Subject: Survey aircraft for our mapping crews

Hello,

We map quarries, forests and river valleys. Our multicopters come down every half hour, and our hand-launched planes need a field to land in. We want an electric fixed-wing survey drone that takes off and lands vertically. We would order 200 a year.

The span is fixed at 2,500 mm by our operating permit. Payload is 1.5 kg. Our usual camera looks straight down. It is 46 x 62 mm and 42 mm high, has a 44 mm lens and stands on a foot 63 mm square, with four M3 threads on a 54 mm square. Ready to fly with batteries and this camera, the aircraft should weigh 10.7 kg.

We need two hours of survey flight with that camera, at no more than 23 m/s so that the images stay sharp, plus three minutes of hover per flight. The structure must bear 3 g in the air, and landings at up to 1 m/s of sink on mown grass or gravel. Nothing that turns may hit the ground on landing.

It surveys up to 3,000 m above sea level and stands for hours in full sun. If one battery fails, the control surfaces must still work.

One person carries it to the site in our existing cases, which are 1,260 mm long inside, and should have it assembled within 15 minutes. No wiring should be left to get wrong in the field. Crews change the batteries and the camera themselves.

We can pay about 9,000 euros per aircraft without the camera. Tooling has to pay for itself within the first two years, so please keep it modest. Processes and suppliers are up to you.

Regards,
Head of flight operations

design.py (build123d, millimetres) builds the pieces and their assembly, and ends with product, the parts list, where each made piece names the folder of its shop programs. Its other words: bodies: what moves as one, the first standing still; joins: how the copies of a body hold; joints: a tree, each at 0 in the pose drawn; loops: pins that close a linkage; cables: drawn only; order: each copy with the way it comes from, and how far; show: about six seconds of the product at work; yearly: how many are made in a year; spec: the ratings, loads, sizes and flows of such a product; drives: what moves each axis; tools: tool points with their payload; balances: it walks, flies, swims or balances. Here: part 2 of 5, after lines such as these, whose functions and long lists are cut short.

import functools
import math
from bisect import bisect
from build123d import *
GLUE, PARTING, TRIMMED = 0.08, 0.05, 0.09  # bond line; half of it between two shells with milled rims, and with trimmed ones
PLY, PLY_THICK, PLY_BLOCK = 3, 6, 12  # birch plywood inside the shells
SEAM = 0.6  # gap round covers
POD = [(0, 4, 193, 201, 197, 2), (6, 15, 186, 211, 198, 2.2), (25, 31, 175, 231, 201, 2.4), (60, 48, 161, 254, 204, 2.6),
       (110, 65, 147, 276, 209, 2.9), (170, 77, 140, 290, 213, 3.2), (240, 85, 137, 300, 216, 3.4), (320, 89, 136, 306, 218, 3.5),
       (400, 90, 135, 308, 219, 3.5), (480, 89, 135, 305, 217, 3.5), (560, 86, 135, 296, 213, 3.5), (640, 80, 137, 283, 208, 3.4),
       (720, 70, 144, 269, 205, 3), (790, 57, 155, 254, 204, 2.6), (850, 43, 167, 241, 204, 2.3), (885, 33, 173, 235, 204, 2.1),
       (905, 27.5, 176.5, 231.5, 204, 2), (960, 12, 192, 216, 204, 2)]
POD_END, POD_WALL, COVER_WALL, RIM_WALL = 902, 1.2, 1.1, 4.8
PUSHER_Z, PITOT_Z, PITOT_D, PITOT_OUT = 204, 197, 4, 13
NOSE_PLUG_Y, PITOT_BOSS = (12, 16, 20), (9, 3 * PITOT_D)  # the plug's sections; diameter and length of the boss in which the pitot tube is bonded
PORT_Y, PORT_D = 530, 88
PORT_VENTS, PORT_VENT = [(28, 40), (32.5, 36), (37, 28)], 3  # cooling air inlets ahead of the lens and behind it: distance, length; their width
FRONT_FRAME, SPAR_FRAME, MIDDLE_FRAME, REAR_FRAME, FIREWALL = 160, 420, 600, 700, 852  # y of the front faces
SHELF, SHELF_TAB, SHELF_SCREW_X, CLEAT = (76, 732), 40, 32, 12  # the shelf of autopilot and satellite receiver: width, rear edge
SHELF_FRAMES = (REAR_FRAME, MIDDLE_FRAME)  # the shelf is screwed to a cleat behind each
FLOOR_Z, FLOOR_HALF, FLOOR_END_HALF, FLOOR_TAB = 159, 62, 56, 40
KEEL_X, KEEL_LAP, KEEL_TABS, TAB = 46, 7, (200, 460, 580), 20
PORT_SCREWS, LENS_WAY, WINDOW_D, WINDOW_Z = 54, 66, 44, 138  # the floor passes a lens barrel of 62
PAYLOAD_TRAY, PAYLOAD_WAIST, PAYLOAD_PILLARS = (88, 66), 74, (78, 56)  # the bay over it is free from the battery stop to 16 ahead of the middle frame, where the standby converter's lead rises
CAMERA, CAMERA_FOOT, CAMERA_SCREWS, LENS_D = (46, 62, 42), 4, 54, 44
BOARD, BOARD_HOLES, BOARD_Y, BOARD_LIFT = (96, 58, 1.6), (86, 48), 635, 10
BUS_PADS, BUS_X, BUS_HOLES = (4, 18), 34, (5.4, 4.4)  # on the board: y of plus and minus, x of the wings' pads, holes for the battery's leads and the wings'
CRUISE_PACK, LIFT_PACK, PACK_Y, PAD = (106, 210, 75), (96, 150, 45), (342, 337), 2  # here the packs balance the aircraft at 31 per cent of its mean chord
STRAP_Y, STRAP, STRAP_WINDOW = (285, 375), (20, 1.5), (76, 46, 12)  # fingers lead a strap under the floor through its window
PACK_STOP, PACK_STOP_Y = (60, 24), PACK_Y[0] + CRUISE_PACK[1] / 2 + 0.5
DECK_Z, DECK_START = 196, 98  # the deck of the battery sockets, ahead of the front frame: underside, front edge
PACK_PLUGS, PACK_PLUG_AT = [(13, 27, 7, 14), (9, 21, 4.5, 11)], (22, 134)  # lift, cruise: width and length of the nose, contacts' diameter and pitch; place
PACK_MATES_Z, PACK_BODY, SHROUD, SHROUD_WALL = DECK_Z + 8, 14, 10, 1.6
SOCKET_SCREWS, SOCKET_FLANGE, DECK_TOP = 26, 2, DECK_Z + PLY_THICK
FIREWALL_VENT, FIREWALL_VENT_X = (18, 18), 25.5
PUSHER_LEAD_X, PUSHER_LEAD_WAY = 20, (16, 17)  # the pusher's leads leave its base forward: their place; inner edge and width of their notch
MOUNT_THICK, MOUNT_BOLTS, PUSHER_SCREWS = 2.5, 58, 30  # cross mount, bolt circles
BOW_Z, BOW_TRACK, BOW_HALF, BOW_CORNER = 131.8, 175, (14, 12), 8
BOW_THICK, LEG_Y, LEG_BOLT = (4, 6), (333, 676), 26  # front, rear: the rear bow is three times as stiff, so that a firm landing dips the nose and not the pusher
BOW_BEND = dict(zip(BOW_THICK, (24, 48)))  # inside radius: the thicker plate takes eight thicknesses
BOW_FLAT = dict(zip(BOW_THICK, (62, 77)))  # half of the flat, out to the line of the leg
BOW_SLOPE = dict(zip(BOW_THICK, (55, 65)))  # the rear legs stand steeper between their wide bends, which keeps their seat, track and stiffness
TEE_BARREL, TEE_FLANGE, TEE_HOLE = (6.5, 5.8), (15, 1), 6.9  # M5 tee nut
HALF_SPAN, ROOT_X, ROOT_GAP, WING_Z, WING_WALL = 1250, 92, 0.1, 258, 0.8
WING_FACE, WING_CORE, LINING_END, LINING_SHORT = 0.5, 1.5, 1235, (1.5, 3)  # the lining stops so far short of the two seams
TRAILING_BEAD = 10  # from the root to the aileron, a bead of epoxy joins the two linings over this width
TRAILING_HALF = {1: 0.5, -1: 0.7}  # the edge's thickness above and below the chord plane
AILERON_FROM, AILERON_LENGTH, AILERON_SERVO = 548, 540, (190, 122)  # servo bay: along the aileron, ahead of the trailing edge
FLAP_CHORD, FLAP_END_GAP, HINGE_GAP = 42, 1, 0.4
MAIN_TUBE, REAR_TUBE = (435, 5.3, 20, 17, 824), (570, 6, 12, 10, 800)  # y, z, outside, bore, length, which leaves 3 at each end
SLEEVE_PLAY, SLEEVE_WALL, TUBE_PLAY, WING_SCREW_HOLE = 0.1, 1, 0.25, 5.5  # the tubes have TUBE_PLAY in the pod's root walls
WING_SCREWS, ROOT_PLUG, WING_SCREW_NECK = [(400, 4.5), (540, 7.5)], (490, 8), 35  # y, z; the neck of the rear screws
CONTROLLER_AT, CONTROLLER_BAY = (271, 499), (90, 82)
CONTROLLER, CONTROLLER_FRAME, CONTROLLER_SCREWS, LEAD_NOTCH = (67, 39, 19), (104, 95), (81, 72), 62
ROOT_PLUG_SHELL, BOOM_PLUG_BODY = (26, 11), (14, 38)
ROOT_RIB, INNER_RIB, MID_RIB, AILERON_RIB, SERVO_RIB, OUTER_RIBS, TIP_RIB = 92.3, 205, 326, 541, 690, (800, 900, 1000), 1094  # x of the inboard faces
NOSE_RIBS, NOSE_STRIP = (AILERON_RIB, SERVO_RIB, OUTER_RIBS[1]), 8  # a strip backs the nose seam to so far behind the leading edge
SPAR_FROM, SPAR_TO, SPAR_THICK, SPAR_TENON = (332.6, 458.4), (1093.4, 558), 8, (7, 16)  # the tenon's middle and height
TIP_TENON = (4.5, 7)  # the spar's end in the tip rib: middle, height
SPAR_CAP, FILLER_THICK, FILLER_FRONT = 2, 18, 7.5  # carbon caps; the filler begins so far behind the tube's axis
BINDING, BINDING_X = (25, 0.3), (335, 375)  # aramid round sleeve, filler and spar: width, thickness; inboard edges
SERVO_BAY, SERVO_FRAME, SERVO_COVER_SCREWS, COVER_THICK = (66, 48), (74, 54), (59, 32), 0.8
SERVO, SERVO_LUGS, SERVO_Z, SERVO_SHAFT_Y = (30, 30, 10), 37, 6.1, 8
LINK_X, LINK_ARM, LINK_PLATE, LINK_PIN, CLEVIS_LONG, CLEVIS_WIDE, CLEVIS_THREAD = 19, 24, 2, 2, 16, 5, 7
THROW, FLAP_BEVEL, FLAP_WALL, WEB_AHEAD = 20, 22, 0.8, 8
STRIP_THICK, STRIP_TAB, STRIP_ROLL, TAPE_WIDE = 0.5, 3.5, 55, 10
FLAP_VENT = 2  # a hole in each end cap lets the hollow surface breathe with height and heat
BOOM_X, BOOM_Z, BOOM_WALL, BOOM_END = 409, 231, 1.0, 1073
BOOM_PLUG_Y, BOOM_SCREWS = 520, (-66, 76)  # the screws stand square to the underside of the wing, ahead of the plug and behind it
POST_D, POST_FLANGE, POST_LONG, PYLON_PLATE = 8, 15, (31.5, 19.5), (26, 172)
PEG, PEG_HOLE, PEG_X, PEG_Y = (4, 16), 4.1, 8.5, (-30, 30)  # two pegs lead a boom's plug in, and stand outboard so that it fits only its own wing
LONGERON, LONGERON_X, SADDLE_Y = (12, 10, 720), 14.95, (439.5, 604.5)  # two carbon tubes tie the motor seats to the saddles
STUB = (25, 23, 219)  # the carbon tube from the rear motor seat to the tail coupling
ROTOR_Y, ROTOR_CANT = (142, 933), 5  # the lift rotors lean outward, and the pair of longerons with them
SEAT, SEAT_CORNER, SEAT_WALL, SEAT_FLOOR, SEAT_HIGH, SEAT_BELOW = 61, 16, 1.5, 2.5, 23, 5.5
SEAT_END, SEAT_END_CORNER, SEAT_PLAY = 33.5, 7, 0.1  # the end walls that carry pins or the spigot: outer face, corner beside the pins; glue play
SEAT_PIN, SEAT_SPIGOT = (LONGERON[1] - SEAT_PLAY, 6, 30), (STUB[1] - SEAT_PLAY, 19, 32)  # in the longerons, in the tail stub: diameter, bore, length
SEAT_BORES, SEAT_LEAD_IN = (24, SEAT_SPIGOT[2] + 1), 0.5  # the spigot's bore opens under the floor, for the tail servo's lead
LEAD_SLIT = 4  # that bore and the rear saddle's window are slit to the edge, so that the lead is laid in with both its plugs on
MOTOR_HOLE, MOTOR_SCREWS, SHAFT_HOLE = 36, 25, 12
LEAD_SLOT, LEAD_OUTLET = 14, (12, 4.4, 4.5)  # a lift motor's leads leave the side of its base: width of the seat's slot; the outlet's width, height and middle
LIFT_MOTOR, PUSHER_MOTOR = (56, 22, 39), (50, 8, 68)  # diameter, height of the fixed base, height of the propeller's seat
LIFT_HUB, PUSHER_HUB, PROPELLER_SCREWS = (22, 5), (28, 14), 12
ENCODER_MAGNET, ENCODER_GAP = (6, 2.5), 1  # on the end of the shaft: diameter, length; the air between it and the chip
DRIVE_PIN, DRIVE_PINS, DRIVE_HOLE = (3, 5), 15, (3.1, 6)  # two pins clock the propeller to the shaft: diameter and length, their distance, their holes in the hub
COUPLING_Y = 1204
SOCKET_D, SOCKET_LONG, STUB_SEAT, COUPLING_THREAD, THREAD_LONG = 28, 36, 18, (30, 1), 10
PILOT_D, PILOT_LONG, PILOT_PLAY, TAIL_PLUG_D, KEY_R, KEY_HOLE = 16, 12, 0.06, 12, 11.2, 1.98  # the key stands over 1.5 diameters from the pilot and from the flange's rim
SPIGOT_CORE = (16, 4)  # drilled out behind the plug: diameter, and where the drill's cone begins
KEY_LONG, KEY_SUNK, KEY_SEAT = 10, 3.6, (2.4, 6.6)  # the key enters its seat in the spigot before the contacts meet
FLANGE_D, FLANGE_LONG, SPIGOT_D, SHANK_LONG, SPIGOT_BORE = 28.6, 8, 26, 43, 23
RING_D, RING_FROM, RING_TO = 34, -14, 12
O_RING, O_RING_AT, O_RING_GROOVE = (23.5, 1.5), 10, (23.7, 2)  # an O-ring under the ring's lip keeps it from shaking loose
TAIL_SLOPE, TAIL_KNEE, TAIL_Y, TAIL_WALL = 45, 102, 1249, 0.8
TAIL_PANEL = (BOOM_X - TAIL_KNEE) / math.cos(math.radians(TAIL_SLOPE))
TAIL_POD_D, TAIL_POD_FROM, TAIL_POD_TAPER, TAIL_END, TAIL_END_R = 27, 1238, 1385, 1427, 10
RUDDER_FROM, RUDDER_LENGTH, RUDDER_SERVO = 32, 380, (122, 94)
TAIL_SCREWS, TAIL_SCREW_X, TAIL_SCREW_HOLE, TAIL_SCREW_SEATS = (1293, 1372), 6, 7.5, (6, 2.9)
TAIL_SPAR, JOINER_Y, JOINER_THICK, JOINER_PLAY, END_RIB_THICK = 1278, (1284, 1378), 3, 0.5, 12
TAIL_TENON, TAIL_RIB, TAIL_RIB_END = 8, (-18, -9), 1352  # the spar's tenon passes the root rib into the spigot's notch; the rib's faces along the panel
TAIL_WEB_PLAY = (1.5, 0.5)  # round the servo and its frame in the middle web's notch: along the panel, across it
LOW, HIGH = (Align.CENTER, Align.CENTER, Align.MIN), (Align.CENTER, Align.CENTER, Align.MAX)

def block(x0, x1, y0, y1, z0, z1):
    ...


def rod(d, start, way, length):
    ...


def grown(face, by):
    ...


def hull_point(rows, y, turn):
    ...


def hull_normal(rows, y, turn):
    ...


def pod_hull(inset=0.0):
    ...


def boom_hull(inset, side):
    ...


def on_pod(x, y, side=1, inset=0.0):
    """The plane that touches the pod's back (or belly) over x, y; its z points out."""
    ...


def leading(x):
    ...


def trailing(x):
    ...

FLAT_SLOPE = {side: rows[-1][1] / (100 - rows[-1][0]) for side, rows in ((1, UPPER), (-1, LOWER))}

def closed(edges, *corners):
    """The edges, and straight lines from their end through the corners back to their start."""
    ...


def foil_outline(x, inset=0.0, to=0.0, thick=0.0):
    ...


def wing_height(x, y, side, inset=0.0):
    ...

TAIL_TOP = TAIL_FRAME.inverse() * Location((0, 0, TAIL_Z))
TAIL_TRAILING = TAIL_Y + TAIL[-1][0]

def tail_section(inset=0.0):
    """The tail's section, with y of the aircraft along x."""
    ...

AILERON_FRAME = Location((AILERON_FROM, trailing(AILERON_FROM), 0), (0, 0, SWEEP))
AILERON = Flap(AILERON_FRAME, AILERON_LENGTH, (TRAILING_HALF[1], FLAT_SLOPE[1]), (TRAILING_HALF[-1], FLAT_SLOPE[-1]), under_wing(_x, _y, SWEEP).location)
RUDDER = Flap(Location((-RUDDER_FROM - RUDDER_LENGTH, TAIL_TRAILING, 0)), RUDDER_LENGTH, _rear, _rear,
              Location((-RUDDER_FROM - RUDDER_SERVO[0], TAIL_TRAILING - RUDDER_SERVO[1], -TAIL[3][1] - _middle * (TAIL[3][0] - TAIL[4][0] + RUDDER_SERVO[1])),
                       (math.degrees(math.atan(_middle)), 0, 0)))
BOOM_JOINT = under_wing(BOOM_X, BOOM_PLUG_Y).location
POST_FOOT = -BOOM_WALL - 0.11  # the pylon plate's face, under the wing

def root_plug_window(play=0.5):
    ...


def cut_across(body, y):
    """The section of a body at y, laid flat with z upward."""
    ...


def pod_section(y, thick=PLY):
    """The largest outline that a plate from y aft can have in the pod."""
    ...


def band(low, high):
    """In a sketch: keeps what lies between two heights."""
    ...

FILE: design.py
def make_battery_stop():
    """The cruise pack is pushed back against it, which sets the balance."""
    with BuildPart() as stop:
        with BuildSketch() as plan:
            Rectangle(*PACK_STOP, align=(Align.CENTER, Align.MIN))
            fillet(plan.vertices().group_by(Axis.Y)[-1], 8)
            Rectangle(FLOOR_TAB, 2 * PLY)
        extrude(amount=PLY)
    return stop.part


def socket_screws():
    return [(side * PACK_PLUG_AT[0] + end * SOCKET_SCREWS / 2, PACK_PLUG_AT[1]) for side in (1, -1) for end in (1, -1)]


def hull_plan(z):
    """The largest outline that a level plate can have in the lower half of the pod, with its underside at z."""
    plane = Plane.XY.offset(z)
    return plane.to_local_coords((pod_hull(POD_WALL + GLUE) & Face.make_rect(400, 2400, plane)).face())


def make_plug_deck():
    """Holds the two battery sockets in the nose, and leaves the fuses behind it open from above. A socket drops in with its leads, whose lugs are bolted on afterwards."""
    with BuildPart() as deck:
        with BuildSketch():
            add(hull_plan(DECK_Z))
            band(DECK_START, FRONT_FRAME)
            with Locations((0, FRONT_FRAME)):
                Rectangle(TAB, 2 * PLY)
            for side, (wide, long, _, _) in zip((1, -1), PACK_PLUGS):
                with Locations((side * PACK_PLUG_AT[0], PACK_PLUG_AT[1])):
                    Rectangle(wide + 2 * SHROUD_WALL + 0.6, long + 2 * SHROUD_WALL + 0.6, mode=Mode.SUBTRACT)
        extrude(amount=PLY_THICK)
        with Locations(*socket_screws()):
            Hole(0.8)
    return deck.part


def shelf_screws(frames=SHELF_FRAMES):
    return [(side * SHELF_SCREW_X, y + PLY + CLEAT / 2) for y in frames for side in (1, -1)]


def make_receiver_shelf():
    """Carries the autopilot and the satellite receiver, high above the power leads. It is screwed down at both ends, so that the rotors can't set it ringing.
    With its four screws out it leaves the middle frame, and opens the way to board and controller."""
    with BuildPart() as shelf:
        with BuildSketch() as plan:
            with Locations((0, SHELF[1])):
                Rectangle(SHELF[0], SHELF[1] - MIDDLE_FRAME - PLY - 0.3, align=(Align.CENTER, Align.MAX))
            fillet(plan.vertices().group_by(Axis.Y)[-1], 14)
            with Locations((0, MIDDLE_FRAME + PLY)):
                RectangleRounded(SHELF_TAB, 4 * PLY, 2)
            with Locations(*shelf_screws()):
                Circle(1.6, mode=Mode.SUBTRACT)
        extrude(amount=PLY)
    return shelf.part


def make_shelf_cleat():
    """No wider than the shelf, so that a driver passes it to the board's screws."""
    with BuildPart() as cleat:
        with BuildSketch(), Locations((0, REAR_FRAME + PLY)):
            Rectangle(SHELF[0], CLEAT, align=(Align.CENTER, Align.MIN))
        extrude(amount=PLY_BLOCK)
        with Locations(*shelf_screws([REAR_FRAME])):
            Hole(1.1)
    return cleat.part


def make_payload_tray():
    """Cut to suit the camera. It lifts out with it, past the heads of the long wing screws."""
    with BuildPart() as tray:
        with BuildSketch():
            RectangleRounded(*PAYLOAD_TRAY, 5)
            with GridLocations(PAYLOAD_WAIST + 20, 0, 2, 1):
                RectangleRounded(20, PAYLOAD_PILLARS[1] - 12, 4, mode=Mode.SUBTRACT)
            Circle(LENS_D / 2 + 1, mode=Mode.SUBTRACT)
            for pattern in ((CAMERA_SCREWS, CAMERA_SCREWS), PAYLOAD_PILLARS):
                with GridLocations(*pattern, 2, 2):
                    Circle(1.6, mode=Mode.SUBTRACT)
        extrude(amount=PLY)
    return tray.part


def make_firewall():
    outline = pod_section(FIREWALL, PLY_THICK)
    with BuildPart() as wall:
        with BuildSketch():
            add(outline)
            with Locations((0, PUSHER_Z)):
                Circle(6, mode=Mode.SUBTRACT)
                with PolarLocations(PUSHER_SCREWS / 2, 4, 45):
                    Circle(4.5, mode=Mode.SUBTRACT)  # a long key reaches the motor's screws from the hatch
                with GridLocations(2 * FIREWALL_VENT_X, 0, 2, 1):
                    RectangleRounded(*FIREWALL_VENT, 5, mode=Mode.SUBTRACT)  # motor leads, cooling air
                with Locations((0, 26)):
                    SlotOverall(24, 8, mode=Mode.SUBTRACT)
        extrude(amount=PLY_THICK)
        with Locations((0, PUSHER_Z)), PolarLocations(MOUNT_BOLTS / 2, 4, 45):
            Hole(1.6)
    return wall.part


def make_cross_mount():
    """Stays on the firewall; the motor comes off it backward, through the mouth of the pod."""
    with BuildPart() as mount:
        with BuildSketch() as plan:
            Circle(PUSHER_SCREWS / 2 + 5)
            for turn in (45, -45):
                SlotCenterToCenter(MOUNT_BOLTS, 9.6, rotation=turn)
            fillet([v for v in plan.vertices() if math.hypot(v.X, v.Y) < PUSHER_SCREWS / 2 + 6], 4)
            Circle(5, mode=Mode.SUBTRACT)
            with PolarLocations(PUSHER_LEAD_WAY[0], 2):
                RectangleRounded(20, PUSHER_LEAD_WAY[1], 2, align=(Align.MIN, Align.CENTER), mode=Mode.SUBTRACT)
            with PolarLocations(PUSHER_SCREWS / 2, 4, 45):
                Circle(2.15, mode=Mode.SUBTRACT)
            with PolarLocations(MOUNT_BOLTS / 2, 4, 45):
                Circle(1.6, mode=Mode.SUBTRACT)
        extrude(amount=MOUNT_THICK)
    return mount.part


def rib_outline(x, inset, to, thick):
    """The wing's section at x, laid flat with y along x."""
    return Plane.YZ.offset(x).to_local_coords(Face(foil_outline(x, inset, to, thick)))


def root_plate(outline, more, screw_hole):
    with BuildPart() as plate:
        with BuildSketch():
            add(outline)
            for y, z, d, *_ in (MAIN_TUBE, REAR_TUBE):
                with Locations((y, z)):
                    Circle(d / 2 + more, mode=Mode.SUBTRACT)
            with Locations(*WING_SCREWS):
                Circle(screw_hole / 2, mode=Mode.SUBTRACT)
            add(root_plug_window(GLUE), mode=Mode.SUBTRACT)
        extrude(amount=PLY)
    return plate.part


ROOT_WALL = ROOT_X - POD_WALL - GLUE - PLY


def make_root_wall():
    return root_plate(rib_outline(ROOT_X, POD_WALL + GLUE, 25, 0), TUBE_PLAY / 2, WING_SCREW_HOLE)

def make_nose_plug():
    """Holds the pitot tube in the tip of the nose."""
    turns = [math.radians(9 * k) for k in range(40)]

    def ring(y):
        normals = [hull_normal(POD, y, t) for t in turns]
        points = [hull_point(POD, y, t) - Vector(n.X, 0, n.Z) * ((POD_WALL + GLUE) / (1 - n.Y ** 2)) for t, n in zip(turns, normals)]
        return Wire([Edge.make_spline(points, periodic=True, parameters=list(range(41)))])

    with BuildPart() as plug:
        add(Solid.make_loft([ring(y) for y in NOSE_PLUG_Y]))
        add(rod(24, (0, 17, PITOT_Z + 3), (0, 1, 0), 10), mode=Mode.SUBTRACT)
        add(rod(PITOT_BOSS[0], (0, NOSE_PLUG_Y[0], PITOT_Z), (0, 1, 0), PITOT_BOSS[1]))
        add(rod(PITOT_D + 2 * GLUE, (0, 0, PITOT_Z), (0, 1, 0), 30), mode=Mode.SUBTRACT)
    return plug.part


def make_camera_port():
    """Flush with the belly; its four posts are screwed to the floor, and it stays when the camera is changed. The pusher draws its cooling air in here, over its controller and out round its motor."""
    with BuildPart() as port:
        add(pod_hull() & rod(PORT_D - 2 * SEAM, (0, PORT_Y, 120), (0, 0, 1), 35))
        add(pod_hull(POD_WALL + GLUE), mode=Mode.SUBTRACT)
        with BuildSketch(Plane.XY.offset(120)):
            for y, long in PORT_VENTS:
                with Locations((0, PORT_Y - y), (0, PORT_Y + y)):
                    SlotOverall(long, PORT_VENT)
        extrude(amount=35, mode=Mode.SUBTRACT)
        with Locations((0, PORT_Y, WINDOW_Z)):
            Cylinder(WINDOW_D / 2 + 2, 1.8, align=HIGH)
            Cylinder(WINDOW_D / 2 - 3, 20, mode=Mode.SUBTRACT)
        with Locations((0, PORT_Y, FLOOR_Z)), GridLocations(PORT_SCREWS, PORT_SCREWS, 2, 2):
            Cylinder(3.3, FLOOR_Z - on_pod(PORT_SCREWS / 2, PORT_Y, -1).origin.Z - 0.8, align=HIGH)
            Cylinder(1.15, 11, align=HIGH, mode=Mode.SUBTRACT)
    return port.part


def make_battery_pad():
    with BuildPart() as pad:
        with BuildSketch():
            RectangleRounded(CRUISE_PACK[0] - 8, CRUISE_PACK[1] - 6, 6)
            with Locations(*[(0, y - PACK_Y[0]) for y in STRAP_Y]):
                RectangleRounded(*STRAP_WINDOW, mode=Mode.SUBTRACT)
        extrude(amount=PAD)
    return pad.part


def bent_section(thick, first, *bends):
    """The section of a sheet that starts at the origin along x, its underside on y = 0. Each bend: degrees upward, inside radius, the straight after it."""
    faces, at, way = [[], []], Vector(0, 0), Vector(1, 0)
    for angle, radius, straight in ((0, 0, first), *bends):
        up = Vector(-way.Y, way.X)
        if angle:
            centre = at + up * (radius + thick if angle > 0 else -radius)
            swung = lambda point, share: centre + (point - centre).rotate(Axis.Z, angle * share)
            for k, edges in enumerate(faces):
                edges.append(Edge.make_three_point_arc(*[swung(at + up * k * thick, share) for share in (0, 0.5, 1)]))
            at, way, up = swung(at, 1), way.rotate(Axis.Z, angle), up.rotate(Axis.Z, angle)
        for k, edges in enumerate(faces):
            edges.append(Edge.make_line(at + up * k * thick, at + up * k * thick + way * straight))
        at += way * straight
    return Face(Wire([*faces[0], Edge.make_line(at, at + up * thick), *faces[1][::-1], Edge.make_line((0, thick), (0, 0))]))


def bow_legs(thick):
    """Half of a landing bow from its middle: the flat, then each bend with the straight after it."""
    slope, bend = math.radians(BOW_SLOPE[thick]), BOW_BEND[thick]
    leg = (BOW_Z - thick - (2 * bend + thick) * (1 - math.cos(slope))) / math.sin(slope)
    flat = BOW_FLAT[thick] - (bend + thick) * math.tan(slope / 2)
    foot = BOW_TRACK - flat - (2 * bend + thick) * math.sin(slope) - leg * math.cos(slope)
    return flat, (-BOW_SLOPE[thick], bend, leg), (BOW_SLOPE[thick], bend, foot)


def landing_bow(thick):
    flat, _, (_, _, foot) = bow_legs(thick)
    with BuildPart() as bow:
        with BuildSketch(Plane.XZ):
            add(bent_section(thick, *bow_legs(thick)))
        extrude(amount=BOW_HALF[0] + 1, both=True)
        with BuildSketch() as plan:
            side = [(0, BOW_HALF[0]), (flat, BOW_HALF[0]), (BOW_TRACK - foot, BOW_HALF[1]), (BOW_TRACK, BOW_HALF[1])]
            Polygon(*[(x, -y) for x, y in side], *side[::-1], align=None)
            fillet(plan.vertices().group_by(Axis.X)[-1], BOW_CORNER)
        extrude(amount=BOW_Z + 5, both=True, mode=Mode.INTERSECT)
        with Locations((LEG_BOLT, 0, thick)):
            Hole(2.65, thick)
        mirror(about=Plane.YZ)
    return bow.part


def make_landing_bow():
    return landing_bow(BOW_THICK[0])


def make_rear_landing_bow():
    return landing_bow(BOW_THICK[1])


# ---------------------------------------------------------------- inside the wings
IN_WING = WING_WALL + GLUE
SLEEVE = SLEEVE_PLAY + SLEEVE_WALL
BOOM_BLOCK = BOOM_X - PLY_BLOCK / 2
SPAR_WAY = (Vector(SPAR_TO) - Vector(SPAR_FROM)).normalized()
JOINT_ON_RIB = Location((BOOM_JOINT.position.Y, BOOM_JOINT.position.Z), math.degrees(math.atan(FLAT_SLOPE[-1])))


def spar_face(x, side):
    """y of the spar's rear (1) or front face at x."""
    return SPAR_FROM[1] + (x - SPAR_FROM[0]) * SPAR_WAY.Y / SPAR_WAY.X + side * (SPAR_THICK / 2 / SPAR_WAY.X + GLUE)


def rib_blank(x, thick, start=300, end=None):
    """In a sketch: the room in the wing from x outward, between two places of its chord."""
    add(rib_outline(x, IN_WING, 20, thick))
    with Locations((start, 0)):
        Rectangle((end or 800) - start, 80, align=(Align.MIN, Align.CENTER), mode=Mode.INTERSECT)


def behind_nose_strip(x):
    return leading(x + PLY) + NOSE_STRIP + GLUE


def make_wing_nose_strip():
    """Lies in the chord plane behind the nose seam; both skins close on it and are bonded to it."""
    start, end = ROOT_RIB + PLY + GLUE, TIP_RIB - GLUE
    spans = [start + (end - start) * k / 16 for k in range(17)]
    fits = lambda x, y: all(side * wing_height(x, y, side, IN_WING) > PLY / 2 for side in (1, -1))
    front = lambda x: next(y for y in (leading(x) + 1 + 0.05 * k for k in range(99)) if fits(x, y))
    with BuildPart() as strip:
        with BuildSketch():
            with BuildLine():
                nose, back = Spline(*[(x, front(x)) for x in spans]), Spline(*[(x, leading(x) + NOSE_STRIP) for x in spans])
                Line(nose @ 0, back @ 0)
                Line(nose @ 1, back @ 1)
            make_face()
        extrude(amount=PLY)
    return strip.part


BEAD_LONG = AILERON_FROM - FLAP_END_GAP - ROOT_RIB
BEAD_AT = AILERON_FRAME * Location((-FLAP_END_GAP - BEAD_LONG / 2, 0, 0))


def trailing_bead():
    """Laid wet on the lower lining as the wing is closed. It fills the wedge between the linings' rear edges, and shuts the box that carries the boom's twist."""
    ahead = (LINING_SHORT[1], LINING_SHORT[1] + TRAILING_BEAD)  # of the trailing edge
    upper, lower = [[(-to, side * (TRAILING_HALF[side] + FLAT_SLOPE[side] * to - WING_WALL * math.hypot(1, FLAT_SLOPE[side]))) for to in ahead] for side in (1, -1)]
    with BuildPart() as bead:
        with BuildSketch(Plane.YZ):
            Polygon(*upper, *lower[::-1], align=None)
        extrude(amount=BEAD_LONG / 2, both=True)
    return bead.part


def sleeve_hole(tube):
    with Locations(tube[:2]):
        Circle(tube[2] / 2 + SLEEVE + GLUE, mode=Mode.SUBTRACT)


def rib_window(y, z, long, high):
    with Locations((y, z)):
        SlotOverall(long, high, mode=Mode.SUBTRACT)


def spar_mortise(x, thick, tenon):
    with Locations((spar_face(x, -1), tenon[0])):
        Rectangle(spar_face(x + thick, 1) - spar_face(x, -1), tenon[1] + 2 * GLUE, align=(Align.MIN, Align.CENTER), mode=Mode.SUBTRACT)


def make_root_rib():
    return root_plate(rib_outline(ROOT_RIB, IN_WING, 20, PLY), SLEEVE + GLUE, WING_SCREW_HOLE)


def make_nut_block():
    with BuildPart() as disc:
        with BuildSketch():
            Circle(9.5)
            Circle(TEE_HOLE / 2, mode=Mode.SUBTRACT)
        extrude(amount=PLY_THICK)
    return disc.part


def make_inner_rib():
    with BuildPart() as rib:
        with BuildSketch():
            rib_blank(INNER_RIB, PLY, behind_nose_strip(INNER_RIB))
            sleeve_hole(MAIN_TUBE)
            sleeve_hole(REAR_TUBE)
            rib_window(CONTROLLER_AT[1], 9.5, 80, 15)
        extrude(amount=PLY)
    return rib.part


def make_mid_rib():
    with BuildPart() as rib:
        with BuildSketch():
            rib_blank(MID_RIB, PLY_THICK, MAIN_TUBE[0] + 4)
            sleeve_hole(MAIN_TUBE)
            sleeve_hole(REAR_TUBE)
            rib_window(508, 8, 76, 19)
            spar_mortise(MID_RIB, PLY_THICK, SPAR_TENON)
        extrude(amount=PLY_THICK)
    return rib.part


FILLER_ENDS, FILLER_GROOVE = (MID_RIB + PLY_THICK + GLUE, BOOM_BLOCK - GLUE), MAIN_TUBE[2] + 2 * (SLEEVE + GLUE)


def spar_filler_blank():
    with BuildPart() as blank:
        with BuildSketch():
            Polygon(*[(x, MAIN_TUBE[0] + FILLER_FRONT) for x in FILLER_ENDS], *[(x, spar_face(x, -1)) for x in FILLER_ENDS[::-1]], align=None)
        extrude(amount=FILLER_THICK)
    return blank.part


def make_spar_filler():
    """Cradles the main sleeve, fills the wedge between it and the spar, and hands the spar's bending on to the tube."""
    with BuildPart() as filler:
        add(spar_filler_blank())
        add(rod(FILLER_GROOVE, (MID_RIB, MAIN_TUBE[0], FILLER_THICK / 2), (1, 0, 0), BOOM_X - MID_RIB), mode=Mode.SUBTRACT)
    return filler.part


def post_hole(y):
    """In a boom block: the hole for a post."""
    at = JOINT_ON_RIB * Location((y, -2))
    add(rod(POST_D + 0.1, at.position + Vector(0, 0, PLY_BLOCK / 2), Plane(at).y_dir, 40), mode=Mode.SUBTRACT)


def make_front_boom_block():
    with BuildPart() as piece:
        with BuildSketch():
            rib_blank(BOOM_BLOCK, PLY_BLOCK, MAIN_TUBE[0] + 5, spar_face(BOOM_BLOCK, -1))
            sleeve_hole(MAIN_TUBE)
        extrude(amount=PLY_BLOCK)
        post_hole(BOOM_SCREWS[0])
    return piece.part


def make_rear_boom_block():
    with BuildPart() as piece:
        with BuildSketch():
            rib_blank(BOOM_BLOCK, PLY_BLOCK, spar_face(BOOM_BLOCK + PLY_BLOCK, 1), trailing(BOOM_X) - 42)
            with Locations(JOINT_ON_RIB):
                Rectangle(BOOM_PLUG_BODY[1] + 2 * GLUE, 2 * (11 + GLUE), mode=Mode.SUBTRACT)
            with Locations((487, 8)):
                Circle(6, mode=Mode.SUBTRACT)  # aileron lead
        extrude(amount=PLY_BLOCK)
        post_hole(BOOM_SCREWS[1])
    return piece.part


def nose_rib(x, *window):
    """Between the nose strip and the spar."""
    with BuildPart() as rib:
        with BuildSketch():
            rib_blank(x, PLY, behind_nose_strip(x), spar_face(x, -1))
            if window:
                rib_window(spar_face(x, -1) - 6 - window[0] / 2, 5, *window)
        extrude(amount=PLY)
    return rib.part


def make_nose_rib():
    """Closes the main sleeve."""
    return nose_rib(BOOM_BLOCK + PLY_BLOCK)


def make_second_nose_rib():
    return nose_rib(NOSE_RIBS[0], 34, 12)


def make_third_nose_rib():
    return nose_rib(NOSE_RIBS[1], 34, 12)


def make_fourth_nose_rib():
    return nose_rib(NOSE_RIBS[2], 28, 10)


def make_aileron_rib():
    with BuildPart() as rib:
        with BuildSketch():
            rib_blank(AILERON_RIB, PLY, spar_face(AILERON_RIB + PLY, 1))
            rib_window(525, 7.5, 52, 16)
            rib_window(580, 6, 38, 10)
        extrude(amount=PLY)
    return rib.part


def short_rib(x, *window):
    """Between the spar and the hinge web."""
    with BuildPart() as rib:
        with BuildSketch():
            rib_blank(x, PLY, spar_face(x + PLY, 1) - GLUE / 2, trailing(x) - FLAP_CHORD - WEB_AHEAD - PLY - 0.2)
            if window:
                rib_window(*window)
        extrude(amount=PLY)
    return rib.part


def make_servo_rib():
    return short_rib(SERVO_RIB, 548, 7, 60, 15)


def make_first_outer_rib():
    return short_rib(OUTER_RIBS[0])


def make_second_outer_rib():
    return short_rib(OUTER_RIBS[1])


def make_third_outer_rib():
    return short_rib(OUTER_RIBS[2])


def make_tip_rib():
    with BuildPart() as rib:
        with BuildSketch():
            rib_blank(TIP_RIB, PLY)
            rib_window(595, 5, 50, 9)
            spar_mortise(TIP_RIB - 1, PLY + 1, TIP_TENON)
        extrude(amount=PLY)
    return rib.part


SPAR_AT = Plane(Vector(SPAR_FROM), x_dir=SPAR_WAY, z_dir=SPAR_WAY.cross(Vector(0, 0, 1))).offset(-SPAR_THICK / 2).location


SPAR_LONG = (Vector(SPAR_TO) - Vector(SPAR_FROM)).length


@functools.cache
def spar_edge(side):
    """The outer face of the upper (1) or lower cap. Along the sleeve it dips, to leave room for the bindings."""
    points = []
    for k in range(13):
        faces = [(SPAR_AT * Location((SPAR_LONG * k / 12, 0, z))).position for z in (0, SPAR_THICK)]
        inset = IN_WING + 0.02 + (BINDING[1] + GLUE) * (faces[0].X < BOOM_X)
        points.append((SPAR_LONG * k / 12, side * min(side * wing_height(p.X, p.Y, side, inset) for p in faces)))
    return points


def between_edges(*edges):
    """In a sketch: the spar's side between two lines, each so far under the outer face of a cap."""
    with BuildLine(mode=Mode.PRIVATE) as outline:
        first, second = [Spline(*[(s, z - side * under) for s, z in spar_edge(side)]) for side, under in edges]
        Line(first @ 0, second @ 0)
        Line(first @ 1, second @ 1)
    add(Face(outline.wire()))


def make_wing_spar():
    """The web between the two carbon caps."""
    with BuildPart() as spar:
        with BuildSketch():
            between_edges((1, SPAR_CAP + GLUE), (-1, SPAR_CAP + GLUE))
            with Locations((0, SPAR_TENON[0])):
                Rectangle(2 * PLY_THICK, SPAR_TENON[1])
            with Locations((SPAR_LONG, TIP_TENON[0])):
                Rectangle(2 * (PLY + 1), TIP_TENON[1])
        extrude(amount=SPAR_THICK)
    return spar.part


def spar_cap(side):
    """A straight strip, drawn as it lies on the web."""
    with BuildPart() as cap:
        with BuildSketch():
            between_edges((side, 0), (side, SPAR_CAP))
        extrude(amount=SPAR_THICK)
    return cap.part


def splice_binding(start):
    """Wound wet round sleeve, filler and spar, it keeps the sleeve in its cradle."""
    def loop(x, more):
        along, r = (x - SPAR_FROM[0]) / SPAR_WAY.X, MAIN_TUBE[2] / 2 + SLEEVE + more
        top, bottom = [Edge.make_spline(spar_edge(side)).position_at(along / SPAR_LONG).Y + side * (more + 0.02) for side in (1, -1)]
        front, back, centre = spar_face(x, -1) - more, spar_face(x, 1) + more, Vector(x, *MAIN_TUBE[:2])
        reaches = [Vector(x, front, z) - centre for z in (top, bottom)]
        leaves = [centre + v.normalized().rotate(Axis.X, side * math.degrees(math.acos(r / v.length))) * r for v, side in zip(reaches, (1, -1))]
        return closed([Edge.make_three_point_arc(leaves[0], centre - Vector(0, r, 0), leaves[1])], (x, front, bottom), (x, back, bottom), (x, back, top), (x, front, top))

    ends = (start, start + BINDING[0])
    with BuildPart() as binding:
        add(Solid.make_loft([loop(x, 0.02 + BINDING[1]) for x in ends], ruled=True))
        add(Solid.make_loft([loop(x, 0.02) for x in ends], ruled=True), mode=Mode.SUBTRACT)
    return binding.part


def post_outline(long):
    """Radius and height, from the tip to the foot."""
    r, flange, seat = POST_D / 2, POST_FLANGE / 2, round(-POST_FOOT - 0.01, 2)
    return [(r - 0.3, long), (r, long - 0.3), (r, seat), (flange, seat), (flange, 0)]


def boom_post(long):
    """Carries the pull of a boom screw through the wing, and locates the boom. Its flange lies between the wing's skin and the pylon plate."""
    with BuildPart() as post:
        turned([(0, long), *post_outline(long), (0, 0)])
        Hole(2.65)
    return post.part


def make_front_boom_post():
    return boom_post(POST_LONG[0])


def make_rear_boom_post():
    return boom_post(POST_LONG[1])


def make_controller_frame():
    with BuildPart() as frame:
        with BuildSketch():
            RectangleRounded(*CONTROLLER_FRAME, 6)
            RectangleRounded(CONTROLLER[0] + 3, 2 * CONTROLLER[1] + 2, 1, mode=Mode.SUBTRACT)
            RectangleRounded(CONTROLLER_BAY[0], LEAD_NOTCH, 3, mode=Mode.SUBTRACT)  # the controllers pass with their leads
        extrude(amount=PLY_THICK)
        with GridLocations(*CONTROLLER_SCREWS, 2, 2):
            Hole(0.8)
    return frame.part


def make_controller_cover():
    """Also the heat sink of the two speed controllers on it."""
    with BuildPart() as lid:
        with BuildSketch():
            RectangleRounded(CONTROLLER_BAY[0] - 1, CONTROLLER_BAY[1] - 1, 4.5)
            with GridLocations(*CONTROLLER_SCREWS, 2, 2):
                Circle(1.2, mode=Mode.SUBTRACT)
        extrude(amount=COVER_THICK)
    return lid.part


# ---------------------------------------------------------------- control surfaces, seen from the middle of the hinge line
NOSE_WAY = Vector(math.sin(math.radians(FLAP_BEVEL)), -math.cos(math.radians(FLAP_BEVEL)))


def flap_corners(flap):
    """Nose, trailing edge above and below, chin."""
    nose = Vector(1, -flap.top[1]) * 0.3
    end = Vector(1, -flap.top[1]) * FLAP_CHORD
    down = (flap.depth + nose.Y - flap.bottom[1] * nose.X) / (flap.bottom[1] * NOSE_WAY.X - NOSE_WAY.Y)
    return nose, end, end - Vector(0, flap.top[0] + flap.bottom[0]), nose + NOSE_WAY * down


def flap_hollow(flap):
    nose, end, _, chin = flap_corners(flap)
    apex = end + Vector(1, -flap.top[1]) * ((flap.top[0] + flap.bottom[0]) / (flap.top[1] + flap.bottom[1]))
    return grown(Face(Wire.make_polygon([nose, chin, apex])), -FLAP_WALL)


def flap_body(flap):
    with BuildPart() as body:
        with BuildSketch(Plane.YZ):
            Polygon(*flap_corners(flap)[::-1], align=None)
            add(flap_hollow(flap), mode=Mode.SUBTRACT)
        extrude(amount=flap.length / 2 - FLAP_WALL, both=True)
    return body.part


def flap_cap(flap):
    vent = flap_hollow(flap).center()
    with BuildPart() as cap:
        with BuildSketch():
            Polygon(*flap_corners(flap)[::-1], align=None)
            with Locations(vent):
                Circle(FLAP_VENT / 2, mode=Mode.SUBTRACT)
        extrude(amount=FLAP_WALL)
    return cap.part


def strip_radius(flap):
    return flap.depth - WING_WALL - 0.7


def strip_legs(flap):
    return STRIP_TAB, (90, STRIP_THICK, 0.6), (STRIP_ROLL, round(0.65 * strip_radius(flap) - STRIP_THICK, 1), 0.3)


def strip_place(flap):
    start = flap_corners(flap)[0] + NOSE_WAY * (strip_radius(flap) - STRIP_TAB - 2 * STRIP_THICK - 0.2)
    return Plane((0, start.X, start.Y), x_dir=(0, NOSE_WAY.X, NOSE_WAY.Y), z_dir=(0, NOSE_WAY.Y, -NOSE_WAY.X)).location


def gap_strip(flap):
    """Bonded to the nose of the surface, it curves round the hinge line into the fixed panel and keeps the gap shut."""
    with BuildPart() as strip:
        with BuildSketch(Plane.XZ):
            add(bent_section(STRIP_THICK, *strip_legs(flap)))
        extrude(amount=flap.length / 2 - 1, both=True)
    return strip.part


def web_heights(flap):
    inset = [IN_WING * math.hypot(1, slope) for slope in (flap.top[1], flap.bottom[1])]
    return -flap.depth - flap.bottom[1] * WEB_AHEAD + inset[1], flap.top[1] * WEB_AHEAD - inset[0]


def hinge_web(flap):
    """Closes the fixed panel ahead of the surface."""
    low, high = web_heights(flap)
    with BuildPart() as web:
        with BuildSketch():
            with Locations((0, (low + high) / 2)):
                Rectangle(flap.length, high - low)
        extrude(amount=PLY)
    return web.part


def horn(flap):
    under = lambda y, down: (y, -flap.depth + flap.bottom[1] * y - down)
    with BuildPart() as lever:
        with BuildSketch(Plane.YZ):
            Polygon(under(6, GLUE), under(6, 1.3), under(24, 1.3), under(24, GLUE), align=None)
        extrude(amount=7, both=True)
        with BuildSketch(Plane.YZ):
            Polygon(under(6, 1), (0, 3.1 - LINK_ARM), (0.8, -3 - LINK_ARM), under(22, 1), align=None)
            with Locations((0, -LINK_ARM)):
                Circle(3.2)
                Circle(LINK_PIN / 2 + 0.15, mode=Mode.SUBTRACT)
        extrude(amount=LINK_PLATE / 2, both=True)
    return lever.part


def make_aileron():
    return flap_body(AILERON)


def make_ruddervator():
    return flap_body(RUDDER)


def make_aileron_end_cap():
    return flap_cap(AILERON)


def make_ruddervator_end_cap():
    return flap_cap(RUDDER)


def make_aileron_gap_strip():
    return gap_strip(AILERON)


def make_ruddervator_gap_strip():
    return gap_strip(RUDDER)


def make_wing_hinge_web():
    return hinge_web(AILERON)


def make_tail_hinge_web():
    return hinge_web(RUDDER)


def make_aileron_horn():
    return horn(AILERON)


def make_ruddervator_horn():
    return horn(RUDDER)


FRAME_SEAT, FRAME_THICK = COVER_THICK + 0.02, 1.6


def make_servo_frame():
    """Bonded inside the skin round a servo bay, whose outer face is z = 0."""
    lug, wide = SERVO_Z + 0.5, SERVO_BAY[1] - 4
    with BuildPart() as frame:
        with BuildSketch(Plane.XY.offset(FRAME_SEAT)):
            RectangleRounded(*SERVO_FRAME, 5)
            RectangleRounded(SERVO_BAY[0] - 14, wide, 2, mode=Mode.SUBTRACT)
        extrude(amount=FRAME_THICK)
        with Locations((0, 0, FRAME_SEAT)):
            with GridLocations(*SERVO_COVER_SCREWS, 2, 2):
                Cylinder(3, 7, align=LOW)
                Cylinder(0.9, 7, align=LOW, mode=Mode.SUBTRACT)
            with GridLocations(0, wide + 2, 1, 2):
                Box(16, 2, lug + 4.6 - FRAME_SEAT, align=LOW)
        for side in (1, -1):
            add(block(-4, 4, side * (SERVO[1] / 2 + 0.4), side * wide / 2, lug, lug + 4.6))
        with Locations((0, 0, lug)), GridLocations(0, SERVO_LUGS, 1, 2):
            Cylinder(0.9, 5, align=LOW, mode=Mode.SUBTRACT)
    return frame.part


def make_servo_cover():
    with BuildPart() as lid:
        with BuildSketch():
            RectangleRounded(SERVO_BAY[0] - 1, SERVO_BAY[1] - 1, 3.5)
            with GridLocations(*SERVO_COVER_SCREWS, 2, 2):
                Circle(1.2, mode=Mode.SUBTRACT)
            with Locations((LINK_X, SERVO_SHAFT_Y)):
                SlotOverall(17, 4, rotation=90, mode=Mode.SUBTRACT)
        extrude(amount=COVER_THICK)
    return lid.part


# ---------------------------------------------------------------- booms and tail
def seat_plan(half, ends, corners_at_ends):
    with BuildSketch() as plan:
        Polygon((-half, ends[0]), (half, ends[0]), (half, ends[1]), (-half, ends[1]), align=None)
        for y, r in zip(ends, corners_at_ends):
            fillet([v for v in plan.vertices() if abs(v.Y - y) < 1e-6], r)
    return plan.sketch.face()


def seat_outline(rear, more=(0, 0)):
    """From above, with the wing toward y; more: room at the sides and at the ends."""
    return seat_plan(SEAT / 2 + more[0], (-(SEAT_END if rear else SEAT / 2) - more[1], SEAT_END + more[1]), (SEAT_CORNER, SEAT_END_CORNER))


def seat_pocket():
    half = SEAT / 2 - SEAT_WALL
    return seat_plan(half, (-half, half), (SEAT_CORNER - SEAT_WALL, SEAT_END_CORNER + 1))


def motor_seat(rear):
    """Its two pins are bonded in the longerons, which sets its lean. The rear one also has the spigot of the tail stub, and carries the tail past the motor."""
    pegs = [(*SEAT_PIN, SEAT_BORES[0], side * LONGERON_X, 1) for side in (1, -1)] + [(*SEAT_SPIGOT, SEAT_BORES[1], 0, -1)] * rear
    with BuildPart() as seat:
        with BuildSketch():
            add(seat_outline(rear))
        extrude(amount=SEAT_HIGH)
        with BuildSketch(Plane.XY.offset(SEAT_FLOOR)):
            add(seat_pocket())
        extrude(amount=SEAT_HIGH, mode=Mode.SUBTRACT)
        for d, bore, long, deep, x, way in pegs:
            with Locations(Plane((x, way * SEAT_END, SEAT_BELOW), z_dir=(0, way, 0))):
                Cylinder(d / 2, long - SEAT_LEAD_IN, align=LOW)
                with Locations((0, 0, long)):
                    Cone(d / 2, d / 2 - SEAT_LEAD_IN, SEAT_LEAD_IN, align=HIGH)
                    Cylinder(bore / 2, deep, align=HIGH, mode=Mode.SUBTRACT)
        with PolarLocations(MOTOR_SCREWS / 2, 4, 45):
            Hole(1.6)
        Hole(SHAFT_HOLE / 2)
        add(block(-LEAD_SLOT / 2, LEAD_SLOT / 2, 0, SEAT_END + 1, SEAT_FLOOR, SEAT_HIGH), mode=Mode.SUBTRACT)  # the motor drops in with its leads, which run on between the pins
        if rear:  # the slit lies under the floor, where the spigot has no root; the stub closes it
            add(block(-LEAD_SLIT / 2, LEAD_SLIT / 2, -SEAT_END, -SEAT_END - SEAT_SPIGOT[2], -SEAT_SPIGOT[0], 0), mode=Mode.SUBTRACT)
    return seat.part


def make_front_motor_seat():
    return motor_seat(rear=False)


def make_rear_motor_seat():
    return motor_seat(rear=True)


FORMER_Y = [ROTOR_Y[0] - SEAT / 2 - GLUE - PLY, ROTOR_Y[0] + SEAT_END + GLUE, ROTOR_Y[1] - SEAT_END - GLUE - PLY]


def longeron_holes():
    with PolarLocations(LONGERON_X, 2, -ROTOR_CANT):
        Circle(LONGERON[0] / 2 + GLUE, mode=Mode.SUBTRACT)


def boom_former(k):
    """They stand against the motor seats, and hold the shell to them and to the longerons."""
    outline = cut_across(boom_hull(BOOM_WALL + GLUE, 1), FORMER_Y[k] + PLY * (k % 2))
    with BuildPart() as former:
        with BuildSketch():
            add(outline)
            with Locations((0, -17)):
                RectangleRounded(17, 18, 2, mode=Mode.SUBTRACT)  # the tail servo's lead passes under the seat
            if k in (1, 2):
                longeron_holes()
                with Locations((0, -2.5)):
                    RectangleRounded(LEAD_SLOT - 1.5, 15, 2, mode=Mode.SUBTRACT)  # the motor's leads
        extrude(amount=PLY)
    return former.part


def make_first_boom_former():
    return boom_former(0)


def make_second_boom_former():
    return boom_former(1)


def make_third_boom_former():
    return boom_former(2)

def boom_saddle(y, slit=False):
    """Stands between the two longerons beside a boom screw, and ties them to the pylon plate."""
    under_joint = lambda depth: WING_Z - BOOM_Z + (BOOM_JOINT * Location((-PYLON_PLATE[0] / 2, y - BOOM_PLUG_Y, depth))).position.Z
    outline, top = cut_across(boom_hull(BOOM_WALL + GLUE, -1), y), under_joint(POST_FOOT - PLY_THICK - GLUE / 2)
    with BuildPart() as saddle:
        with BuildSketch():
            add(outline)
            Rectangle(2 * LONGERON_X, 20, align=(Align.CENTER, Align.MIN))
            with Locations((0, top)):
                Rectangle(2 * LONGERON_X, 60, align=(Align.CENTER, Align.MAX), mode=Mode.INTERSECT)
            longeron_holes()
            with Locations((0, under_joint(-19))):
                RectangleRounded(12, 8.6, 2, mode=Mode.SUBTRACT)  # motor and tail leads
                if slit:
                    Rectangle(LEAD_SLIT, 20, align=(Align.CENTER, Align.MIN), mode=Mode.SUBTRACT)  # the tail lead drops in from above, and the pylon plate closes the slit
        extrude(amount=PLY_THICK)
    return saddle.part


def make_front_boom_saddle():
    return boom_saddle(SADDLE_Y[0])


def make_rear_boom_saddle():
    return boom_saddle(SADDLE_Y[1], slit=True)


def make_pylon_plate():
    """Under the pylon's top, it holds the nuts of the boom screws and the plug."""
    with BuildPart() as plate:
        with BuildSketch():
            with Locations((0, sum(BOOM_SCREWS) / 2)):
                RectangleRounded(*PYLON_PLATE, 6)
            RectangleRounded(BOOM_PLUG_BODY[0] + 2 * GLUE, BOOM_PLUG_BODY[1] + 2 * GLUE, 2, mode=Mode.SUBTRACT)
            with Locations(*[(0, y) for y in BOOM_SCREWS]):
                Circle(TEE_HOLE / 2, mode=Mode.SUBTRACT)
            with Locations(*[(PEG_X, y) for y in PEG_Y]):
                Circle(PEG_HOLE / 2, mode=Mode.SUBTRACT)
        extrude(amount=PLY_THICK)
    return plate.part


def socket_outline():
    """Radius and place along the axis: the outside from the stub's end to the joint face, then the bore back."""
    r, thread, seat, pilot = SOCKET_D / 2, COUPLING_THREAD[0] / 2, STUB[0] / 2 + 0.05, PILOT_D / 2
    outside = [(r - 0.5, -SOCKET_LONG), (r, 0.5 - SOCKET_LONG), (r, -THREAD_LONG - 1), (thread, -THREAD_LONG), (thread, -0.7), (thread - 0.7, 0)]
    bore = [(pilot + 0.5, 0), (pilot, -0.5), (pilot, -PILOT_LONG), (TAIL_PLUG_D / 2, -PILOT_LONG), (TAIL_PLUG_D / 2, STUB_SEAT - SOCKET_LONG),
            (seat, STUB_SEAT - SOCKET_LONG), (seat, 0.4 - SOCKET_LONG), (seat + 0.4, -SOCKET_LONG)]
    return outside, bore


SPIGOT_END, SPIGOT_NOTCH = TAIL_POD_FROM - COUPLING_Y + SHANK_LONG, (TAIL_TENON + 0.1, PLY + 0.1)


def spigot_outline():
    pilot, flange, body, shank = (PILOT_D - PILOT_PLAY) / 2, FLANGE_D / 2, SPIGOT_D / 2, TAIL_POD_D / 2 - TAIL_WALL - 0.1
    nose, shoulder = 2 - PILOT_LONG, SPIGOT_END - SHANK_LONG
    outside = [(pilot - 0.7, nose), (pilot, nose + 0.7), (pilot, 0), (flange, 0), (flange, FLANGE_LONG), (body, FLANGE_LONG), (body, shoulder),
               (shank, shoulder), (shank, SPIGOT_END - 0.5), (shank - 0.5, SPIGOT_END)]
    core, seat = SPIGOT_CORE[0] / 2, TAIL_PLUG_D / 2
    bore = [(SPIGOT_BORE / 2, SPIGOT_END), (SPIGOT_BORE / 2, RING_TO + 2), (core, RING_TO + 2), (core, SPIGOT_CORE[1]),
            (seat, SPIGOT_CORE[1] - 0.6 * (core - seat)), (seat, nose + 0.3), (seat + 0.3, nose)]
    return outside, bore


def ring_outline():
    r, thread, lip = RING_D / 2, COUPLING_THREAD[0] / 2, SPIGOT_D / 2 + 0.1
    outside = [(r - 1, RING_FROM), (r, RING_FROM + 1), (r, RING_TO - 2), (r - 2, RING_TO)]
    bore = [(lip, RING_TO), (lip, FLANGE_LONG + 0.5), (lip + 0.3, FLANGE_LONG), (thread + 0.2, FLANGE_LONG), (thread + 0.2, FLANGE_LONG - 3), (thread, FLANGE_LONG - 3), (thread, RING_FROM + 0.3), (thread + 0.3, RING_FROM)]
    return outside, bore


def turned(*outlines):
    """In a part: the body of revolution about z."""
    with BuildSketch(Plane.XZ, mode=Mode.PRIVATE) as section:
        Polygon(*[point for outline in outlines for point in outline], align=None)
    add(Solid.revolve(section.sketch.face(), 360, Axis.Z))


def make_coupling_socket():
    with BuildPart() as socket:
        turned(*socket_outline())
        with Locations((0, KEY_R, 0)):
            Cylinder(KEY_HOLE / 2, KEY_SUNK + 0.1, align=HIGH, mode=Mode.SUBTRACT)  # for the key pin, which the spigot's blind hole also keeps in
    return socket.part


def make_coupling_spigot():
    with BuildPart() as spigot:
        turned(*spigot_outline())
        with BuildSketch(Plane.XZ):
            with Locations((O_RING_GROOVE[0] / 2, O_RING_AT)):
                Rectangle(O_RING[1], O_RING_GROOVE[1], align=(Align.MIN, Align.CENTER))
        revolve(axis=Axis.Z, mode=Mode.SUBTRACT)
        with Locations((0, KEY_R, 0)):
            Cylinder(KEY_SEAT[0] / 2, KEY_SEAT[1], align=LOW, mode=Mode.SUBTRACT)
        with Locations((0, 0, SPIGOT_END)):
            Box(SPIGOT_D, *SPIGOT_NOTCH, align=HIGH, mode=Mode.SUBTRACT)  # straddles the tail spar's tenon, which clocks the key
    return spigot.part


def make_coupling_ring():
    """Knurled; it draws the spigot's flange onto the socket."""
    with BuildPart() as ring:
        turned(*ring_outline())
    return ring.part


def make_tail_spar():
    """Runs from the root pod round the knee to the end rib."""
    half = (tail_section(TAIL_WALL + 2 * GLUE) & Face.make_rect(2 * TAIL_SPAR, 40)).bounding_box().max.Y
    edges = [[(TAIL_RIB[0] - GLUE, z), (-TAIL_PANEL - z * math.tan(math.radians(TAIL_SLOPE / 2)), z), tuple((TAIL_TOP * Location((END_RIB_THICK + 0.1, 0, z))).position)[::2]] for z in (half, -half)]
    with BuildPart() as spar:
        with BuildSketch():
            Polygon(*edges[0], *edges[1][::-1], align=None)
            with Locations((SPIGOT_BORE / 2, 0)):
                Rectangle(SPIGOT_BORE / 2 - TAIL_RIB[0] + 1, TAIL_TENON, align=(Align.MAX, Align.CENTER))
            with Locations(edges[1][1]):
                Circle(2, mode=Mode.SUBTRACT)  # clears the skin's crease
        extrude(amount=PLY)
    return spar.part


TAIL_WEB_Y = (TAIL_SPAR + TAIL_TRAILING - FLAP_CHORD - WEB_AHEAD - PLY) / 2  # midway between the spar and the hinge web


def make_tail_middle_web():
    """Halves the free width of a sloping panel's skins, so that they stay smooth in the sun. It bridges the servo's frame, and the servo with its arm."""
    half = (tail_section(TAIL_WALL + 2 * GLUE) - Face.make_rect(2 * (TAIL_WEB_Y + PLY), 40)).bounding_box().max.Y
    bay, (along, over) = RUDDER.bay.position, TAIL_WEB_PLAY
    notches = [(-SERVO_FRAME[0] / 2, SERVO_FRAME[0] / 2, FRAME_SEAT + FRAME_THICK), (-SERVO[0] / 2, LINK_X + LINK_PLATE, SERVO_Z + SERVO[2] / 2)]
    with BuildPart() as web:
        with BuildSketch():
            with Locations((-RUDDER_FROM, 0)):
                Rectangle(RUDDER_LENGTH, 2 * half, align=(Align.MAX, Align.CENTER))
            for start, end, high in notches:
                with Locations((bay.X + (start + end) / 2, bay.Z)):
                    RectangleRounded(end - start + 2 * along, 2 * (high + over), PLY / 2, mode=Mode.SUBTRACT)
        extrude(amount=PLY)
    return web.part


TAIL_LEAD_Y = RUDDER.bay.position.Y - 7


def make_tail_root_rib():
    """Saddles the spigot's shank, and ties it to the spar and to both skins."""
    with BuildPart() as rib:
        with BuildSketch(Plane.YZ.offset(TAIL_RIB[0])):
            add(tail_section(TAIL_WALL + GLUE))
            Rectangle(2 * TAIL_RIB_END, 40, mode=Mode.INTERSECT)
            with Locations((TAIL_SPAR + PLY / 2, 0)):
                Rectangle(PLY + 0.3, TAIL_TENON + 0.3, mode=Mode.SUBTRACT)
            with Locations((TAIL_LEAD_Y, 0), (TAIL_LEAD_Y + 28, 0)):
                SlotOverall(24, 7.5, mode=Mode.SUBTRACT)  # servo lead
        extrude(amount=TAIL_RIB[1] - TAIL_RIB[0])
        bore, crease = [rod(d, (0, TAIL_POD_FROM, 0), (0, 1, 0), TAIL_RIB_END - TAIL_POD_FROM + 1) for d in (TAIL_POD_D - 2 * TAIL_WALL, TAIL_POD_D + 1)]
        core = Solid.extrude(Plane.YZ * tail_section(TAIL_WALL + 0.8), (TAIL_RIB[0], 0, 0))
        add([bore, crease.cut(core)], mode=Mode.SUBTRACT)  # it clears the skins' creases
    return rib.part


def make_tail_nose_strip():
    """Backs the nose seam of a sloping panel."""
    clear = tail_section(TAIL_WALL + GLUE) & Face.make_rect(3 * TAIL_END, 20).moved(Location((0, 10 + PLY / 2)))
    with BuildPart() as strip:
        with BuildSketch(), Locations((TAIL_RIB[0] - GLUE, clear.bounding_box().min.X)):
            Rectangle(TAIL_PANEL + TAIL_RIB[0] - 8, 5, align=(Align.MAX, Align.MIN))
        extrude(amount=PLY)
    return strip.part


def make_tail_end_rib():
    """Plugs a tail half at the centre joint."""
    with BuildPart() as rib:
        with BuildSketch(Plane.YZ):
            add(tail_section(TAIL_WALL + GLUE))
            with Locations((TAIL_Y + 3, 0)):  # its nose is blunt, and leaves room for the seam's bead of glue
                Rectangle(JOINER_Y[1] + 1 - TAIL_Y, 40, align=(Align.MIN, Align.CENTER), mode=Mode.INTERSECT)
            with Locations((sum(JOINER_Y) / 2, 0)):
                Rectangle(JOINER_Y[1] - JOINER_Y[0] + 2 * JOINER_PLAY, JOINER_THICK + JOINER_PLAY, mode=Mode.SUBTRACT)
            with Locations((TAIL_Y + 19, 0)):
                SlotOverall(20, 7, mode=Mode.SUBTRACT)
        extrude(amount=END_RIB_THICK / 2, both=True)
        for y, seat in zip(TAIL_SCREWS, TAIL_SCREW_SEATS):
            with Locations((0, y, seat)):
                Cylinder(3.1, 5, align=LOW, mode=Mode.SUBTRACT)
                Cylinder(1.7, 15, align=HIGH, mode=Mode.SUBTRACT)
    return rib.part


def make_tail_joiner():
    """Bonded in the right half; the two screws of the left half go into it."""
    with BuildPart() as joiner:
        with BuildSketch():
            with Locations((0, sum(JOINER_Y) / 2)):
                RectangleRounded(2 * END_RIB_THICK - 1, JOINER_Y[1] - JOINER_Y[0], 3)
        extrude(amount=JOINER_THICK)
        with Locations(*[(TAIL_SCREW_X, y) for y in TAIL_SCREWS]):
            Hole(1.5)
    return joiner.part


def make_distribution_board():
    """Shares the lift battery between the wings and gathers their signal leads. The lift bus and the servo side have no copper in common, not even a ground."""
    with BuildPart() as board:
        with BuildSketch():
            RectangleRounded(*BOARD[:2], 3)
            with GridLocations(*BOARD_HOLES, 2, 2):
                Circle(1.6, mode=Mode.SUBTRACT)
            for x, hole in ((0, BUS_HOLES[0]), (BUS_X, BUS_HOLES[1]), (-BUS_X, BUS_HOLES[1])):  # the power leads are soldered in
                with Locations(*[(x, y) for y in BUS_PADS]):
                    Circle(hole / 2, mode=Mode.SUBTRACT)
        extrude(amount=BOARD[2])
    return board.part


# ---------------------------------------------------------------- bought: drives
BEARING = (6, 15, 5)  # 696
SHAFT_END = 1  # above the foot of a motor's base


def motor_heights(motor):
    """Of the lower bearing, the stator's two ends and the underside of the bell's top."""
    _, base, high = motor
    return 2, min(base, 14), high - 8.5, high - 6.5


def motor_base(motor, circle, screw):
    d, base, _ = motor
    lower, _, top, _ = motor_heights(motor)
    with BuildPart() as part:
        Cylinder(d / 2 - 0.5, base, align=LOW)
        with Locations((0, 0, 7.5)):
            Cylinder(d / 2 - 2, base, align=LOW, mode=Mode.SUBTRACT)
        Cylinder(9.5, top, align=LOW)
        Cylinder(5.5, top, align=LOW, mode=Mode.SUBTRACT)
        with Locations((0, 0, lower + BEARING[2] - 10), (0, 0, top - BEARING[2])):
            Cylinder(BEARING[1] / 2, 10, align=LOW, mode=Mode.SUBTRACT)
        with PolarLocations(circle / 2, 4, 45):
            Cylinder(screw / 2, 7, align=LOW, mode=Mode.SUBTRACT)
    return part.part


def motor_stator(motor):
    """Twelve wound teeth."""
    _, start, end, _ = motor_heights(motor)
    r = motor[0] / 2 - 5
    with BuildPart() as part:
        with BuildSketch(Plane.XY.offset(start)):
            Circle(r - 0.2)
            with PolarLocations(r, 12):
                Rectangle(2 * (r - 12), 2, mode=Mode.SUBTRACT)
            Circle(9.5, mode=Mode.SUBTRACT)
        extrude(amount=end - start)
    return part.part


def motor_bell(motor, seat_d):
    """The can with its ring of magnets, its vented top and its shaft."""
    d, base, high = motor
    r, (_, _, _, under) = d / 2, motor_heights(motor)
    with BuildPart() as part:
        turned([(0, SHAFT_END), (BEARING[0] / 2 - 0.02, SHAFT_END), (BEARING[0] / 2 - 0.02, under), (r - 4.6, under), (r - 4.6, base + 0.6), (r, base + 0.6), (r, under + 1.5),
                (r - 1.5, under + 3), (seat_d / 2 + 1, under + 4), (seat_d / 2, high), (0, high)])
        with Locations((0, 0, under)), PolarLocations(r - 9.5, 6, 30):
            Cylinder(4, 10, align=LOW, mode=Mode.SUBTRACT)
    return part.part


def make_lift_motor_base():
    with BuildPart() as base:
        add(motor_base(LIFT_MOTOR, MOTOR_SCREWS, 3))
        with BuildSketch(Plane.XZ.offset(-LIFT_MOTOR[0] / 2)), Locations((0, LEAD_OUTLET[2])):
            SlotOverall(*LEAD_OUTLET[:2])
        extrude(amount=4, mode=Mode.SUBTRACT)
    return base.part


def make_lift_motor_stator():
    return motor_stator(LIFT_MOTOR)


def make_lift_motor_bell():
    with BuildPart() as bell:
        add(motor_bell(LIFT_MOTOR, LIFT_HUB[0] + 2))
        with Locations((0, 0, LIFT_MOTOR[2])):
            Cylinder(2, 4, align=LOW)
            with GridLocations(PROPELLER_SCREWS, 0, 2, 1):
                Cylinder(1.5, 6, align=HIGH, mode=Mode.SUBTRACT)
    return bell.part


def make_pusher_motor_base():
    with BuildPart() as base:
        add(motor_base(PUSHER_MOTOR, PUSHER_SCREWS, 4))
        with BuildSketch(), Locations((PUSHER_LEAD_WAY[0], 0)):
            RectangleRounded(20, PUSHER_LEAD_WAY[1], 2, align=(Align.MIN, Align.CENTER))
        extrude(amount=5, mode=Mode.SUBTRACT)
    return base.part


def make_pusher_motor_stator():
    return motor_stator(PUSHER_MOTOR)


PUSHER_STUD = PUSHER_HUB[1] + 11


def make_pusher_motor_bell():
    with BuildPart() as bell:
        add(motor_bell(PUSHER_MOTOR, 20))
        with Locations((0, 0, PUSHER_MOTOR[2])):
            Cylinder(3, PUSHER_STUD, align=LOW)
            with GridLocations(0, DRIVE_PINS, 1, 2):
                Cylinder(DRIVE_PIN[0] / 2, DRIVE_PIN[1], align=LOW)
        chamfer(bell.edges().filter_by_position(Axis.Z, PUSHER_MOTOR[2] + DRIVE_PIN[1] - 0.1, PUSHER_MOTOR[2] + DRIVE_PIN[1] + 0.1), 0.5)
    return bell.part


def make_pusher_motor_magnet():
    """Magnetised across its diameter, it turns with the shaft."""
    with BuildPart() as magnet:
        with Locations((0, 0, SHAFT_END)):
            Cylinder(ENCODER_MAGNET[0] / 2, ENCODER_MAGNET[1], align=HIGH)
    return magnet.part
